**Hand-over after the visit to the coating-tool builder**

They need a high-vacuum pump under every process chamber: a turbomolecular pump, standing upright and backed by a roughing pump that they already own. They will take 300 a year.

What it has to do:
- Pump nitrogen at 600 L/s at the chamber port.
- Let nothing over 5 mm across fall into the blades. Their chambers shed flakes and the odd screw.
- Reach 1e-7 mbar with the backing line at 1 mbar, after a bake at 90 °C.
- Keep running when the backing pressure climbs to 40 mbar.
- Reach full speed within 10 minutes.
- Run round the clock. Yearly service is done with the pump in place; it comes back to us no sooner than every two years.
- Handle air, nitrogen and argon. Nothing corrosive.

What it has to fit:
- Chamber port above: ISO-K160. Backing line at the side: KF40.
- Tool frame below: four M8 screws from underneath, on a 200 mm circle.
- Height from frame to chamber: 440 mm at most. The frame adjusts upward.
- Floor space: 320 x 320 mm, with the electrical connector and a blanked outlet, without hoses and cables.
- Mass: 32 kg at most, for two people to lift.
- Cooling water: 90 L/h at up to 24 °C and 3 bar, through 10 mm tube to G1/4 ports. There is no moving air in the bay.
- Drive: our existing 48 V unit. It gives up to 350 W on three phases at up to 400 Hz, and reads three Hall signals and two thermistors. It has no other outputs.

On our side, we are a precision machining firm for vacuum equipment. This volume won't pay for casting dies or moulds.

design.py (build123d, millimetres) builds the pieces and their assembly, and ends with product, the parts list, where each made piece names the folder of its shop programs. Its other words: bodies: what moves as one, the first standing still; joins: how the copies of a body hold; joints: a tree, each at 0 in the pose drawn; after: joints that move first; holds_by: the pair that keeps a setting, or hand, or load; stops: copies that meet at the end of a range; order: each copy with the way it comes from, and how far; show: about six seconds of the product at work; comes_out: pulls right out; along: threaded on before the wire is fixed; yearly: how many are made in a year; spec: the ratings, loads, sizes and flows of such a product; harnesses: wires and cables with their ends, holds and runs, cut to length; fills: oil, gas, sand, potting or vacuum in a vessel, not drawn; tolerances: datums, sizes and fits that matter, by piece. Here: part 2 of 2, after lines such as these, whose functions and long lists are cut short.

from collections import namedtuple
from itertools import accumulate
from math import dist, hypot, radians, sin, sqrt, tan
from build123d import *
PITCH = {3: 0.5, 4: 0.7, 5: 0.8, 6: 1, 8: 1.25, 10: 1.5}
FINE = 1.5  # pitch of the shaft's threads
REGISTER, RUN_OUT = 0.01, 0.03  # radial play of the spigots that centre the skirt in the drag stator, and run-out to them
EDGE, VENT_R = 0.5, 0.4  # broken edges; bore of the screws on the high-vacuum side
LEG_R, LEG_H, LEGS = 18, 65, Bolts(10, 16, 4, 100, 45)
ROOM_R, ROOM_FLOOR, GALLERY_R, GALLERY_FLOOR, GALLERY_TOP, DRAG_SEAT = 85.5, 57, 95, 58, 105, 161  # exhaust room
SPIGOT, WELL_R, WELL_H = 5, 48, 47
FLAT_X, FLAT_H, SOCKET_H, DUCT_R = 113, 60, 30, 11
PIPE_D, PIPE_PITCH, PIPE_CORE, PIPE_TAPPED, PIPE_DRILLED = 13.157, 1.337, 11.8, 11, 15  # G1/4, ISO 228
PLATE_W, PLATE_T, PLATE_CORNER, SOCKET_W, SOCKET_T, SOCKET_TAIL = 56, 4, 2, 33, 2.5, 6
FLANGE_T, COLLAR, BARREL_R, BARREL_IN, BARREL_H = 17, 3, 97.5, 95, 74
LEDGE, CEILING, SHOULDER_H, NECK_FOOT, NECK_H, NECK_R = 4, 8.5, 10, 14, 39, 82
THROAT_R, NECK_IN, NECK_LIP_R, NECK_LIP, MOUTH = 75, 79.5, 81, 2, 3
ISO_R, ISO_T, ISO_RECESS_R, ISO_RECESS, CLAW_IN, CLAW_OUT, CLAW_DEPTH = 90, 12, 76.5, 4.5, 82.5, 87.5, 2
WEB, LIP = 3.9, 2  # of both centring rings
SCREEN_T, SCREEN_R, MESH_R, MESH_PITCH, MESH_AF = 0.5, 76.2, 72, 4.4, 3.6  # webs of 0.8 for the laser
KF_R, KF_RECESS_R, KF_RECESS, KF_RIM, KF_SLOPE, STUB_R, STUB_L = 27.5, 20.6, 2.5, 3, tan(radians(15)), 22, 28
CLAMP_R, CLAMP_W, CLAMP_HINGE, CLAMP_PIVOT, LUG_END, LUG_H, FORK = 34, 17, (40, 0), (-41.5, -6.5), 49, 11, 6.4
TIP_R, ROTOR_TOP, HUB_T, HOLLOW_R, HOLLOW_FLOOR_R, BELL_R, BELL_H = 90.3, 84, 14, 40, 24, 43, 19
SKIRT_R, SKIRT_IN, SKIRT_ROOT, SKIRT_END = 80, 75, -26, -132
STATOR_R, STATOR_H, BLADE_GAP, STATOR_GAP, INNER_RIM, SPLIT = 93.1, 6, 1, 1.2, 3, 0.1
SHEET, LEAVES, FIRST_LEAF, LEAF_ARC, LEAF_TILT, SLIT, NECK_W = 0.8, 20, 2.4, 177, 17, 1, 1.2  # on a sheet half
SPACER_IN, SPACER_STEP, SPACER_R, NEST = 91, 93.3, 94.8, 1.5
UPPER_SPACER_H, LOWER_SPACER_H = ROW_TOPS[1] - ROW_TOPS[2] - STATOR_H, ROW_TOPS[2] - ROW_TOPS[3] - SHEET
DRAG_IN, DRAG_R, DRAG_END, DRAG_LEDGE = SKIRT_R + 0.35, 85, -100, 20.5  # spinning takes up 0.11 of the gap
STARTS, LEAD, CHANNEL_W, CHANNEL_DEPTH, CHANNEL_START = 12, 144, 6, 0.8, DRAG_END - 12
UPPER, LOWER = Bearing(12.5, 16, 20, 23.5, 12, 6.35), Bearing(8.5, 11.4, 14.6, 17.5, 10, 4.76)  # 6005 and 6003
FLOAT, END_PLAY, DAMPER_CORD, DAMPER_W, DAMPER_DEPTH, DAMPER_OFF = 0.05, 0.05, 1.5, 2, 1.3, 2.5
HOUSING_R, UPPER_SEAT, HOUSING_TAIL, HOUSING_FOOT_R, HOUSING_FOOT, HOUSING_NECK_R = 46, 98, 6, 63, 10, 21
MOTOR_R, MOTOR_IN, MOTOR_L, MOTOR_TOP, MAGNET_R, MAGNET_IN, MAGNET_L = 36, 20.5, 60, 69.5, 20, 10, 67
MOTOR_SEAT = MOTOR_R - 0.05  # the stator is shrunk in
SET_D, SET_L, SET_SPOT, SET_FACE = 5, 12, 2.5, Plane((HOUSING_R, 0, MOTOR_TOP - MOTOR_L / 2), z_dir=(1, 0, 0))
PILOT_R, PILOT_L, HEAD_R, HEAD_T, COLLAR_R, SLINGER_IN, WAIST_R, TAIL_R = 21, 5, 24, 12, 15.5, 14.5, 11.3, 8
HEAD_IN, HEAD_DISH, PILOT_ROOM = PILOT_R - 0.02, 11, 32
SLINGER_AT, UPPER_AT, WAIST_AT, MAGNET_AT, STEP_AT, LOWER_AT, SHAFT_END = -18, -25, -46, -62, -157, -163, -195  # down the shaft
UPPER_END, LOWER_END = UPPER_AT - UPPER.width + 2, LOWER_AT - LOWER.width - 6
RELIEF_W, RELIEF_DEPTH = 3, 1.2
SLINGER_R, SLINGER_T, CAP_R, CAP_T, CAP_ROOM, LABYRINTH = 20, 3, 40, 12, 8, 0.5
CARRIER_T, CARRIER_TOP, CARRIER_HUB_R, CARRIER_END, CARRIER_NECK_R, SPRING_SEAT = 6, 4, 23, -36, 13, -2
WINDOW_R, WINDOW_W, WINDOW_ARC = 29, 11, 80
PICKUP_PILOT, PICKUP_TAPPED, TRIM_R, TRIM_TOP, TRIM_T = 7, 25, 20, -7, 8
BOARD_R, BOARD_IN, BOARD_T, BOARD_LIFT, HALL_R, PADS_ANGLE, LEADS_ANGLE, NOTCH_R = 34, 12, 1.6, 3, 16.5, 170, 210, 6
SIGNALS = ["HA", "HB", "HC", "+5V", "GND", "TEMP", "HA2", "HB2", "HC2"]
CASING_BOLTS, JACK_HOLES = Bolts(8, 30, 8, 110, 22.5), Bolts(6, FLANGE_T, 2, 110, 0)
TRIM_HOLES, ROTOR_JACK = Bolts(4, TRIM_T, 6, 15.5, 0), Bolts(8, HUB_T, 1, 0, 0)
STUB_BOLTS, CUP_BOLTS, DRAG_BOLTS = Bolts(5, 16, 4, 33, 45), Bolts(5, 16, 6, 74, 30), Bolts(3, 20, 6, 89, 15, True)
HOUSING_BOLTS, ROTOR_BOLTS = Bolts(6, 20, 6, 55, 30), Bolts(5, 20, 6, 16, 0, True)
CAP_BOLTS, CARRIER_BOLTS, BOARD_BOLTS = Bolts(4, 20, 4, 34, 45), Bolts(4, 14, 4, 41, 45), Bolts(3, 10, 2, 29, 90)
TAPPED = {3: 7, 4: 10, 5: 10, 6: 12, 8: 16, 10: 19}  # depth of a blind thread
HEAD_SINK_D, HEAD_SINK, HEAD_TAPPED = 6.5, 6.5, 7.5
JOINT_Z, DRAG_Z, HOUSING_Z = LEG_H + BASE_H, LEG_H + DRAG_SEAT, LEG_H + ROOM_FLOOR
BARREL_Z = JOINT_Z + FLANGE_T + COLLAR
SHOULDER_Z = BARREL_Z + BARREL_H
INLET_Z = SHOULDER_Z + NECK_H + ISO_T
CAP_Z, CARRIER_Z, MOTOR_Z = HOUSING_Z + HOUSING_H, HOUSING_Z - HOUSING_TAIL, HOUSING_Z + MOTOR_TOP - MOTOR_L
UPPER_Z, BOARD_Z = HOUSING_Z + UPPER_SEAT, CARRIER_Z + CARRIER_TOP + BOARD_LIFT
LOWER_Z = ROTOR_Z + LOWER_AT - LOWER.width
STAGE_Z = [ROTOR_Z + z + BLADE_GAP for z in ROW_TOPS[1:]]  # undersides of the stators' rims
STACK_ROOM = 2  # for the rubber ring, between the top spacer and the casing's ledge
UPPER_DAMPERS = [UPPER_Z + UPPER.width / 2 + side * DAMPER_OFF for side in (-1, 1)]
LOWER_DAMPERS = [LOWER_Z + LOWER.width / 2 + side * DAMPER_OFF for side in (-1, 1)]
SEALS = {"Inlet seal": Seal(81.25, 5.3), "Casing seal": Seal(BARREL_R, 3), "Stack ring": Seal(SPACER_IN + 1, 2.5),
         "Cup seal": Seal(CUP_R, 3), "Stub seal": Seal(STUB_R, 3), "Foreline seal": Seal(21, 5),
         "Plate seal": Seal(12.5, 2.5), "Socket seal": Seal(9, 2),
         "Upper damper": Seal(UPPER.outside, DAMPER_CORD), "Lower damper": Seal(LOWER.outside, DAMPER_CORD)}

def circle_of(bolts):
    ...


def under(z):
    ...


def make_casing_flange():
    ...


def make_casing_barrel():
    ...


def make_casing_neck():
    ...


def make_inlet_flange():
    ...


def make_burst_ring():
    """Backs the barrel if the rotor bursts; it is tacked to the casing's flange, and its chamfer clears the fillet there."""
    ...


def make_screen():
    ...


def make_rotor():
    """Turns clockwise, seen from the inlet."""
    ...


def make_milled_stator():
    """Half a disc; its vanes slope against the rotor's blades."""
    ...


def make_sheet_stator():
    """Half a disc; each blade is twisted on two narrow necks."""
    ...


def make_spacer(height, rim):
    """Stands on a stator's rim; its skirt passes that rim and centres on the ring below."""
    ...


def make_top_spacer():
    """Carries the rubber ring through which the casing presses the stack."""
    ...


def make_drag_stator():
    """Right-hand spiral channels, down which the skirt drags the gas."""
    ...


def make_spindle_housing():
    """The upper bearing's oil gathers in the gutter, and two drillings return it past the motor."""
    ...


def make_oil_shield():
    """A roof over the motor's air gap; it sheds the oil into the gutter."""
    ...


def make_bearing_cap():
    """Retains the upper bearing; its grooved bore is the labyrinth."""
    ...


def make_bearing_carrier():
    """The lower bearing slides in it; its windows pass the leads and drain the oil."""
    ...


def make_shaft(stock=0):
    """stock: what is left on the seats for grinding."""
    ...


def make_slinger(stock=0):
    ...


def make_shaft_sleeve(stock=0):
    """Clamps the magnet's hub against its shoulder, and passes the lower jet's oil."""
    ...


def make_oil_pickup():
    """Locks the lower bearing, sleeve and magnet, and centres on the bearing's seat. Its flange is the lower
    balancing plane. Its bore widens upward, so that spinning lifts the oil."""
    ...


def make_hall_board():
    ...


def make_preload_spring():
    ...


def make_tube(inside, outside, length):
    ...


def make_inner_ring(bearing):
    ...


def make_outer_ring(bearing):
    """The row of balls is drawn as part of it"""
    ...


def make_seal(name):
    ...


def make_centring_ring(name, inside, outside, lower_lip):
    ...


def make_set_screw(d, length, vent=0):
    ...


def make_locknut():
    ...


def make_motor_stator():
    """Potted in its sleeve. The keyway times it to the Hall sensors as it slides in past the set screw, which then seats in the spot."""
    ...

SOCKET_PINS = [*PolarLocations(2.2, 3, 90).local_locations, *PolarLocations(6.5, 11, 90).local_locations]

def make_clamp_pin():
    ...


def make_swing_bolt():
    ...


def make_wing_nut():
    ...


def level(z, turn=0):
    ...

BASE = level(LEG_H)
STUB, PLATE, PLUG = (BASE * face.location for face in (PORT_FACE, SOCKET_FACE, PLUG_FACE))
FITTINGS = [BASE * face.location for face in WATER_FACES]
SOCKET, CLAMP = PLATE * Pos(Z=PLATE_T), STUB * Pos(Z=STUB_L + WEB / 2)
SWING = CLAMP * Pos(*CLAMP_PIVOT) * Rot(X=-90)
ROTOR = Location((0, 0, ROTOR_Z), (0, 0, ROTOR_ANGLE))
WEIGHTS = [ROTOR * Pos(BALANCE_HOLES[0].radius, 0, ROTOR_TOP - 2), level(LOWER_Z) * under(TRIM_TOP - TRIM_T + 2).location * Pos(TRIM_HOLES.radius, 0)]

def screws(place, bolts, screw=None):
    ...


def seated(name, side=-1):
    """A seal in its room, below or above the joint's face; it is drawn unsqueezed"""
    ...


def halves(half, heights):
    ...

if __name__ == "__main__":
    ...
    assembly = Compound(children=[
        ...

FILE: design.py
        *[CLAMP * Pos(*spot) * make_clamp_pin() for spot in (CLAMP_HINGE, CLAMP_PIVOT)],  # Clamp pin
        SWING * make_swing_bolt(),  # Swing bolt-1
        SWING * Location((0, 0, LUG_H - CLAMP_PIVOT[1]), (0, 0, 105)) * make_wing_nut(),  # Wing nut-1
        level(HOUSING_Z) * make_spindle_housing(),  # Spindle housing-1
        *screws(level(HOUSING_Z + HOUSING_FOOT), HOUSING_BOLTS),  # Housing screw
        level(MOTOR_Z + MOTOR_L) * make_oil_shield(),  # Oil shield-1
        level(MOTOR_Z) * make_motor_stator(),  # Motor stator-1
        level(HOUSING_Z) * SET_FACE.offset(MOTOR_R - SET_SPOT + SET_L - HOUSING_R).location * make_set_screw(SET_D, SET_L),  # Motor screw-1
        level(CAP_Z) * make_bearing_cap(),  # Bearing cap-1
        *screws(level(CAP_Z + CAP_T), CAP_BOLTS),  # Cap screw
        level(CARRIER_Z) * make_bearing_carrier(),  # Bearing carrier-1
        *screws(level(CARRIER_Z) * under(-CARRIER_T).location, CARRIER_BOLTS),  # Carrier screw
        level(BOARD_Z) * make_hall_board(),  # Hall board-1
        *screws(level(BOARD_Z - BOARD_LIFT), BOARD_BOLTS, make_tube(1.6, 3, BOARD_LIFT)),  # Board spacer
        *screws(level(BOARD_Z + BOARD_T), BOARD_BOLTS),  # Board screw
        level(UPPER_Z) * make_inner_ring(UPPER),  # Upper bearing inner-1
        level(UPPER_Z) * make_outer_ring(UPPER),  # Upper bearing outer-1
        level(LOWER_Z) * make_inner_ring(LOWER),  # Lower bearing inner-1
        level(LOWER_Z) * make_outer_ring(LOWER),  # Lower bearing outer-1
        *[level(z) * make_seal("Upper damper") for z in UPPER_DAMPERS],  # Upper damper
        *[level(z) * make_seal("Lower damper") for z in LOWER_DAMPERS],  # Lower damper
        level(LOWER_Z + LOWER.width) * make_preload_spring(),  # Preload spring-1
        ROTOR * make_shaft(),  # Shaft-1
        ROTOR * Pos(Z=SLINGER_AT) * make_slinger(),  # Slinger-1
        level(UPPER_Z) * make_locknut(),  # Locknut-1
        ROTOR * Pos(Z=MAGNET_AT - MAGNET_L) * make_tube(MAGNET_IN, MAGNET_R, MAGNET_L),  # Motor magnet-1
        ROTOR * Pos(Z=LOWER_AT) * make_shaft_sleeve(),  # Shaft sleeve-1
        level(LOWER_Z) * make_oil_pickup(),  # Oil pickup-1
        ROTOR * make_rotor(),  # Rotor-1
        *screws(ROTOR * Pos(Z=HUB_T), ROTOR_BOLTS),  # Rotor screw
        *[place * make_set_screw(TRIM_HOLES.size, 4, VENT_R) for place in WEIGHTS],  # Balance screw
        level(DRAG_Z) * make_drag_stator(),  # Drag stator-1
        *screws(level(DRAG_Z + DRAG_LEDGE - HEAD_SINK), DRAG_BOLTS),  # Drag screw
        *halves(make_milled_stator(), STAGE_Z[:2]),  # Milled stator
        *halves(make_sheet_stator(), STAGE_Z[2:]),  # Sheet stator
        level(STAGE_Z[0] + STATOR_H) * make_top_spacer(),  # Top spacer-1
        level(STAGE_Z[1] + STATOR_H) * make_spacer(UPPER_SPACER_H, STATOR_H),  # Upper spacer-1
        *[level(z + SHEET) * make_spacer(LOWER_SPACER_H, SHEET) for z in STAGE_Z[2:]],  # Lower spacer
        level(SHOULDER_Z + LEDGE - STACK_ROOM / 2) * make_seal("Stack ring"),  # Stack ring-1
        level(JOINT_Z) * make_casing_flange(),  # Casing flange-1
        level(BARREL_Z) * make_casing_barrel(),  # Casing barrel-1
        level(SHOULDER_Z) * make_casing_neck(),  # Casing neck-1
        level(INLET_Z) * make_inlet_flange(),  # Inlet flange-1
        level(JOINT_Z + FLANGE_T) * make_burst_ring(),  # Burst ring-1
        level(JOINT_Z) * seated("Casing seal"),  # Casing seal-1
        *screws(level(JOINT_Z + FLANGE_T), CASING_BOLTS),  # Casing screw
        level(INLET_Z - ISO_RECESS) * make_screen(),  # Screen-1
        level(INLET_Z + WEB / 2) * make_centring_ring("Inlet seal", THROAT_R, 76.35, ISO_RECESS - SCREEN_T),  # Inlet ring-1
        level(INLET_Z + WEB / 2) * make_seal("Inlet seal"),  # Inlet seal-1
    ])


def made(material, finish, *names):
    return {name: {"folder": name.lower().replace(" ", "_"), "material": material, "finish": finish} for name in names}


def bought(name, material="stainless steel 304", finish="stainless steel", **more):
    return {"bought": name, "material": material, "finish": finish, **more}


def thread(male, d, pitch, start, end, at=(0, 0)):
    return {"male": male, "d": d, "pitch": pitch, "from": [*at, start], "to": [*at, end]}


def centred(seat, register, *others):
    """A piece's seating face (r, z), its register, and the diameters that run true to them, each (r, z, size)."""
    datum, *features = [{"at": [r, 0, z], "size": size} for r, z, size in (register, *others)]
    return {"datums": [[seat[0], 0, seat[1]], datum["at"]], "features": [datum, *[each | {"position": RUN_OUT} for each in features]]}


def point(place, x=0, y=0, z=0):
    return list((place * Pos(x, y, z)).position)


def way(place, x=0, y=0, z=0):
    return list((place * Pos(x, y, z)).position - place.position)


def copies(name, count):
    return [f"{name}-{k + 1}" for k in range(count)]


def put(side, travel, *steps):
    return [{"put": [step] if isinstance(step, str) else step, "from": side, "travel": travel} for step in steps]


def group(name, first, *steps):
    return {"group": name, "steps": [{"put": [first]}, *steps]}


UP, DOWN, FORE, AFT, LEFT, RIGHT = [0, 0, 1], [0, 0, -1], way(BASE, 1), way(BASE, -1), way(BASE, y=1), way(BASE, y=-1)
STACK = [("Sheet stator", 5, "Lower spacer-3"), ("Sheet stator", 3, "Lower spacer-2"), ("Sheet stator", 1, "Lower spacer-1"),
         ("Milled stator", 3, "Upper spacer-1"), ("Milled stator", 1, "Top spacer-1")]
LEADS = level(MOTOR_Z, LEADS_ANGLE)
SIGNAL_COLOURS = "yellow", "green", "blue", "red", "black", "white", "brown", "orange", "violet"
OPENED = {"undo": 1440, "swing": 90, "open": 90}
PIPE_THREAD = [thread(True, PIPE_D, PIPE_PITCH, 0, -8)]
PIECES = {
    **made("aluminium 6061-T6", "aluminium", "Base", "Leg", "Oil cup", "Spindle housing", "Drag stator", "Milled stator",
           "Top spacer", "Upper spacer", "Lower spacer", "Oil shield"),
    **made("aluminium 7075-T6", "aluminium", "Rotor"),
    **made("aluminium 5052-H32", "aluminium", "Sheet stator"),
    **made("stainless steel 304", "stainless steel", "Casing flange", "Casing barrel", "Casing neck", "Inlet flange", "Screen",
           "Foreline stub", "Socket plate", "Bearing cap", "Bearing carrier", "Oil pickup", "Preload spring",
           "Burst ring"),
    **made("alloy steel 42CrMo4", "steel", "Shaft", "Shaft sleeve", "Slinger"),
    **made("FR4", "green plastic", "Hall board"),
    **{name: bought(f"ORING {2 * radius:g}x{cord:g}", "rubber FKM", "black rubber") for name, (radius, cord) in SEALS.items()},
    **{f"{name} screw": bought(f"ISO4762 M{bolts.size}x{bolts.length}" + " vented" * bolts.vented) for name, bolts in dict(
        Casing=CASING_BOLTS, Cup=CUP_BOLTS, Stub=STUB_BOLTS, Housing=HOUSING_BOLTS, Cap=CAP_BOLTS, Carrier=CARRIER_BOLTS,
        Board=BOARD_BOLTS, Rotor=ROTOR_BOLTS, Drag=DRAG_BOLTS).items()},
    "Plate screw": bought("ISO10642 M4x12"), "Socket screw": bought("ISO7380 M3x6"), "Balance screw": bought("ISO4026 M4x4 vented"),
    "Motor screw": bought(f"ISO4026 M{SET_D}x{SET_L}"),
    **{f"{end} bearing {race}": bought(f"hybrid precision ball bearing {size} P4, open, Si3N4 balls, polyimide cage, 40000 rpm in oil",
                                       "stainless steel 440C", "steel") for end, size in (("Upper", 6005), ("Lower", 6003)) for race in ("inner", "outer")},
    "Locknut": bought("bearing locknut KM5, M25x1.5", threads=[thread(False, 2 * UPPER.bore, FINE, 0, -7)]),
    "Board spacer": bought("plain spacer 3.2 x 6 x 3"),
    "Motor stator": bought("frameless brushless motor 48 V 300 W 24000 rpm, potted stator with winding thermistor",
                           "electrical steel M270-35A", "steel", grams=900),
    "Motor magnet": bought("sleeved two-pole SmCo magnet on a ground steel hub, 20 x 40 x 67, balanced, sold with the frameless stator",
                           "magnet SmCo", "steel", grams=500),
    "Socket": bought("hermetic square-flange receptacle, 14 pins, 10 A", finish="blackened steel", grams=45),
    "Water fitting": bought("push-in fitting G1/4 for 10 mm tube, with seal", threads=PIPE_THREAD),
    "Release collar": bought("push-in fitting G1/4 for 10 mm tube, with seal", "acetal (POM)", "black plastic"),
    "Water plug": bought("screw plug G1/4 with seal", threads=PIPE_THREAD),
    "Oil plug": bought("screw plug G1/4 with FKM seal", threads=PIPE_THREAD),
    "Sight glass": bought("oil sight glass G1/4, fused window, with FKM seal", threads=PIPE_THREAD),
    "Inlet ring": bought("ISO160 centring ring with a long lip for a screen", "aluminium 6061-T6", "aluminium"),
    "Foreline ring": bought("KF40 centring ring"), "Blank": bought("KF40 blank flange"),
    "Upper jaw": bought("KF40 clamp, upper half"), "Lower jaw": bought("KF40 clamp, lower half"), "Clamp pin": bought("KF40 clamp, pin"),
    "Swing bolt": bought("KF40 clamp, M6 eye bolt", threads=[thread(True, 6, 1, 12, 36)]),
    "Wing nut": bought("KF40 clamp, M6 wing nut", threads=[thread(False, 6, 1, 0, 9)]),
}
PIECES["Base"]["threads"] = [thread(False, LEGS.size, PITCH[LEGS.size], 0, TAPPED[LEGS.size], point(spot)[:2]) for spot in circle_of(LEGS)]
PIECES["Leg"]["threads"] = [thread(True, LEGS.size, PITCH[LEGS.size], RELIEF_W, LEGS.length)]
PIECES["Shaft"]["threads"] = [thread(True, 2 * TAIL_R, FINE, SHAFT_END, LOWER_END - RELIEF_W),
                              thread(True, 2 * UPPER.bore, FINE, WAIST_AT, UPPER_AT - UPPER.width - 1)]
PIECES["Oil pickup"]["threads"] = [thread(False, 2 * TAIL_R, FINE, -PICKUP_PILOT, -PICKUP_TAPPED)]

product = {
    "name": "Turbomolecular pump, DN160",
    "yearly": 300,
    "pieces": PIECES,
    "bodies": {"frame": ["Base-1"],
               "rotor": ["Rotor-1", "Shaft-1", "Slinger-1", "Locknut-1", "Motor magnet-1", "Oil pickup-1", "Upper bearing inner-1",
                         "Lower bearing inner-1", "Shaft sleeve-1", *copies("Rotor screw", 6), *copies("Balance screw", 2)],
               "clamp": ["Lower jaw-1", *copies("Clamp pin", 2)], "jaw": ["Upper jaw-1"], "bolt": ["Swing bolt-1"], "nut": ["Wing nut-1"],
               "blank": ["Blank-1"]},
    # TIG welds. The barrel's lie over locating lips, which go when the casing is turned to size after welding
    "joins": [["Casing flange-1", "Casing barrel-1", "weld"], ["Casing barrel-1", "Casing neck-1", "weld"],
              ["Casing neck-1", "Inlet flange-1", "weld"], ["Burst ring-1", "Casing flange-1", "weld"],
              ["Motor stator-1", "Spindle housing-1", "press"], ["Slinger-1", "Shaft-1", "press"], ["Rotor-1", "Shaft-1", "press"],
              # these screws are locked with a dab of vacuum epoxy; the locknut and the pickup tighten as the rotor runs
              ["Balance screw-1", "Rotor-1", "glue"], ["Balance screw-2", "Oil pickup-1", "glue"], ["Motor screw-1", "Spindle housing-1", "glue"],
              ["Inlet ring-1", "Inlet flange-1", "rests"],  # until the chamber's flange clamps it and the screen
              *[[pin, "Lower jaw-1", "press"] for pin in copies("Clamp pin", 2)]],
    "joints": [{"name": "spin", "type": "hinge", "on": "frame", "moves": "rotor", "at": point(ROTOR), "axis": DOWN},
               # the wing nut locks bolt and jaw; only once it is slackened does the hand hold them
               {"name": "swing", "type": "hinge", "on": "clamp", "moves": "bolt", "at": point(SWING), "axis": FORE,
                "range": [0, 205], "after": {"undo": 1440}, "holds_by": "hand"},
               {"name": "undo", "type": "screw", "on": "bolt", "moves": "nut", "at": point(SWING), "axis": UP, "pitch": 1,
                "range": [0, 6660], "comes_out": True},
               {"name": "open", "type": "hinge", "on": "clamp", "moves": "jaw", "at": point(CLAMP, *CLAMP_HINGE), "axis": AFT,
                "range": [0, 233], "after": {"undo": 1440, "swing": 90}, "holds_by": "hand"},
               # the shut clamp holds itself and the shipping blank; once it is open, both come away in the hand
               {"name": "unclamp", "type": "slide", "on": "frame", "moves": "clamp", "at": point(CLAMP), "axis": DOWN,
                "range": [0, 70], "comes_out": True, "after": OPENED, "holds_by": ["Upper jaw-1", "Foreline stub-1"]},
               {"name": "uncap", "type": "slide", "on": "frame", "moves": "blank", "at": point(CLAMP), "axis": FORE,
                "range": [0, 50], "comes_out": True, "after": {**OPENED, "unclamp": 70}, "holds_by": "hand"}],
    "stops": [{"joint": "undo", "at": 0, "between": ["Wing nut-1", "Upper jaw-1"]},
              {"joint": "open", "at": 0, "between": ["Upper jaw-1", "Foreline stub-1"]},
              {"joint": "unclamp", "at": 0, "between": ["Lower jaw-1", "Foreline stub-1"]},
              {"joint": "uncap", "at": 0, "between": ["Blank-1", "Foreline ring-1"]}],
    "order": [
        group("casing", "Casing flange-1", *put(UP, 20, "Casing barrel-1", "Casing neck-1", "Inlet flange-1"),
              *put(UP, 140, "Burst ring-1")),
        group("shaft", "Shaft-1", *put(DOWN, 200, "Bearing cap-1", "Slinger-1", ["Upper bearing inner-1", "Upper bearing outer-1"], "Locknut-1")),
        group("carrier", "Bearing carrier-1", *put(DOWN, 30, "Lower damper-2", "Lower damper-1"),
              *put(UP, 20, copies("Board spacer", 2), "Hall board-1", copies("Board screw", 2))),
        group("spindle", "Spindle housing-1", *put(DOWN, 100, "Oil shield-1", "Motor stator-1"), *put(FORE, 20, "Motor screw-1"),
              *put(UP, 30, "Upper damper-1", "Upper damper-2"), *put(UP, 180, "@shaft", copies("Cap screw", 4)),
              *put(DOWN, 140, "Motor magnet-1", "Shaft sleeve-1"),
              *put(DOWN, 70, "@carrier", copies("Carrier screw", 4), "Preload spring-1",
                   ["Lower bearing inner-1", "Lower bearing outer-1"], "Oil pickup-1")),
        group("inlet ring", "Inlet ring-1", *put(UP, 20, "Inlet seal-1")),
        group("foreline ring", "Foreline ring-1", *put(FORE, 20, "Foreline seal-1")),
        {"put": ["Base-1"]},
        *put(DOWN, 30, copies("Leg", 4)),
        *put(LEFT, 40, "Water plug-1", "Oil plug-1"),
        *put(AFT, 40, ["Water fitting-1", "Release collar-1"], ["Water fitting-2", "Release collar-2"]),
        *put(UP, 230, "@spindle", copies("Housing screw", 6)),
        *put(AFT, 40, "Plate seal-1", "Socket plate-1", copies("Plate screw", 4), "Socket seal-1", "Socket-1", copies("Socket screw", 4)),
        *put(UP, 140, "Drag stator-1", copies("Drag screw", 6), "Rotor-1", copies("Rotor screw", 6), "Balance screw-1"),
        *put(DOWN, 20, "Balance screw-2"),
        *[step for name, k, spacer in STACK
          for step in put(LEFT, 130, f"{name}-{k}") + put(RIGHT, 130, f"{name}-{k + 1}") + put(UP, 120, spacer)],
        *put(UP, 160, "Stack ring-1", "Casing seal-1", "@casing", copies("Casing screw", 8), "Screen-1", "@inlet ring"),
        *put(DOWN, 80, "Cup seal-1", "Oil cup-1", copies("Cup screw", 6)), *put(FORE, 20, "Oil plug-2"), *put(AFT, 20, "Sight glass-1"),
        *put(FORE, 50, "Stub seal-1", "Foreline stub-1", copies("Stub screw", 4), "@foreline ring", "Blank-1"),
        # the clamp is bought whole and folded round the flanges; here it goes on part by part
        *put(DOWN, 50, "Lower jaw-1"), *put(UP, 50, "Upper jaw-1", "Swing bolt-1"),
        *put(FORE, 30, copies("Clamp pin", 2)), *put(UP, 30, "Wing nut-1")],
    "harnesses": [{
        # the leads are soldered to the board on the bench, and come in with the spindle
        "name": "Spindle leads", "after": "Socket plate-1",
        "ends": {"motor": {"on": "Motor stator-1", "by": "lead", "at": point(LEADS, WINDOW_R + 1), "out": DOWN, "row": way(LEADS, y=1), "pitch": 2},
                 "hall": {"board": "Hall board-1", "ref": "J1", "out": DOWN},
                 "socket": {"on": "Socket-1", "by": "solder", "at": point(SOCKET, z=-SOCKET_TAIL), "out": FORE,
                            "pins": {str(k): point(SOCKET * pin, z=-SOCKET_TAIL) for k, pin in enumerate(SOCKET_PINS, 1)}}},
        "holds": {"fork": {"by": "glue", "on": "Base-1", "at": point(BASE, -WELL_R - 6, 0, SOCKET_H + DUCT_R - 2.5), "along": AFT}},
        "runs": [["motor", 55, "fork"], ["hall", 42, "fork"], ["fork", 98, "socket"]],
        "wires": [*[[phase, f"motor.{k}", f"socket.{k}", f"AWG18 PTFE {colour}", 6]
                    for k, (phase, colour) in enumerate(zip("UVW", ("red", "yellow", "blue")), 1)],
                  *[[net, f"hall.{k}", f"socket.{k + 3}", f"AWG26 PTFE {colour}", 0.05]
                    for k, (net, colour) in enumerate(zip(SIGNALS, SIGNAL_COLOURS), 1)],
                  *[[f"WINDING{k}", f"motor.{k + 3}", f"socket.{k + 12}", "AWG26 PTFE grey", 0.01] for k in (1, 2)]]}],
    "show": [*[{"move": {joint: to}, "seconds": 0.5} for joint, to in {**OPENED, "unclamp": 70, "uncap": 50}.items()],
             {"move": {"spin": 360}, "seconds": 1.5}, {"move": {"spin": 1800}, "seconds": 2.5, "steady": True}],
    "tolerances": {
        "Base": centred((HOUSING_FOOT_R, ROOM_FLOOR), (HOUSING_R, ROOM_FLOOR - 3, "H7"), (SPACER_R, DRAG_SEAT + 3, "H7")),
        "Spindle housing": centred((HOUSING_BOLTS.radius, 0), (HOUSING_R - REGISTER, -3, "h6"), (MOTOR_SEAT, -3, "H7"),
                                   (UPPER.outside + FLOAT, UPPER_SEAT + UPPER.width / 2, "H7")),
        "Bearing carrier": centred((CARRIER_BOLTS.radius, 0), (MOTOR_SEAT - REGISTER, 2, "h6"),
                                   (LOWER.outside + FLOAT, LOWER_Z - CARRIER_Z + LOWER.width / 2, "H7")),
        "Drag stator": centred((DRAG_BOLTS.radius, 0), (SPACER_R - REGISTER, 3, "h6"), (DRAG_IN, DRAG_END + CHANNEL_W + 3, "JS7")),
        "Rotor": centred((HEAD_DISH, 0), (PILOT_R, 3, "h6"), (SKIRT_R, SKIRT_END / 2, "js7"))},
    "fills": [{"in": "Oil cup-1", "of": "mineral oil", "litres": 0.26}],
    "spec": {  # the separate controller limits the current, and trips on the thermistors in the winding and on the board
        "mates": [["Inlet flange-1", "ISO-K160 flange", [0, 0, INLET_Z], UP], ["Foreline stub-1", "KF40 flange", point(STUB, z=STUB_L), FORE],
                  ["Base-1", "G1/4"], ["Leg-1", "M8"]],
        "vacuum": ["Base-1", "Casing flange-1", "Casing barrel-1", "Casing neck-1", "Inlet flange-1", "Oil cup-1", "Foreline stub-1", "Socket plate-1"],
        "mbar": 5e-8, "bake_c": 100, "rpm": 24000, "volts": 48, "watts": 300, "size": [None, None, 391], "grams": 28300,
        "flows": [{"of": "water", "bar": 3, "in": point(FITTINGS[0], z=2), "out": point(FITTINGS[1], z=2), "bore": 6},
                  {"of": "air", "bar": 0.04, "in": [0, 0, INLET_Z - ISO_T], "out": point(STUB, z=STUB_L - ISO_T)}]},
}
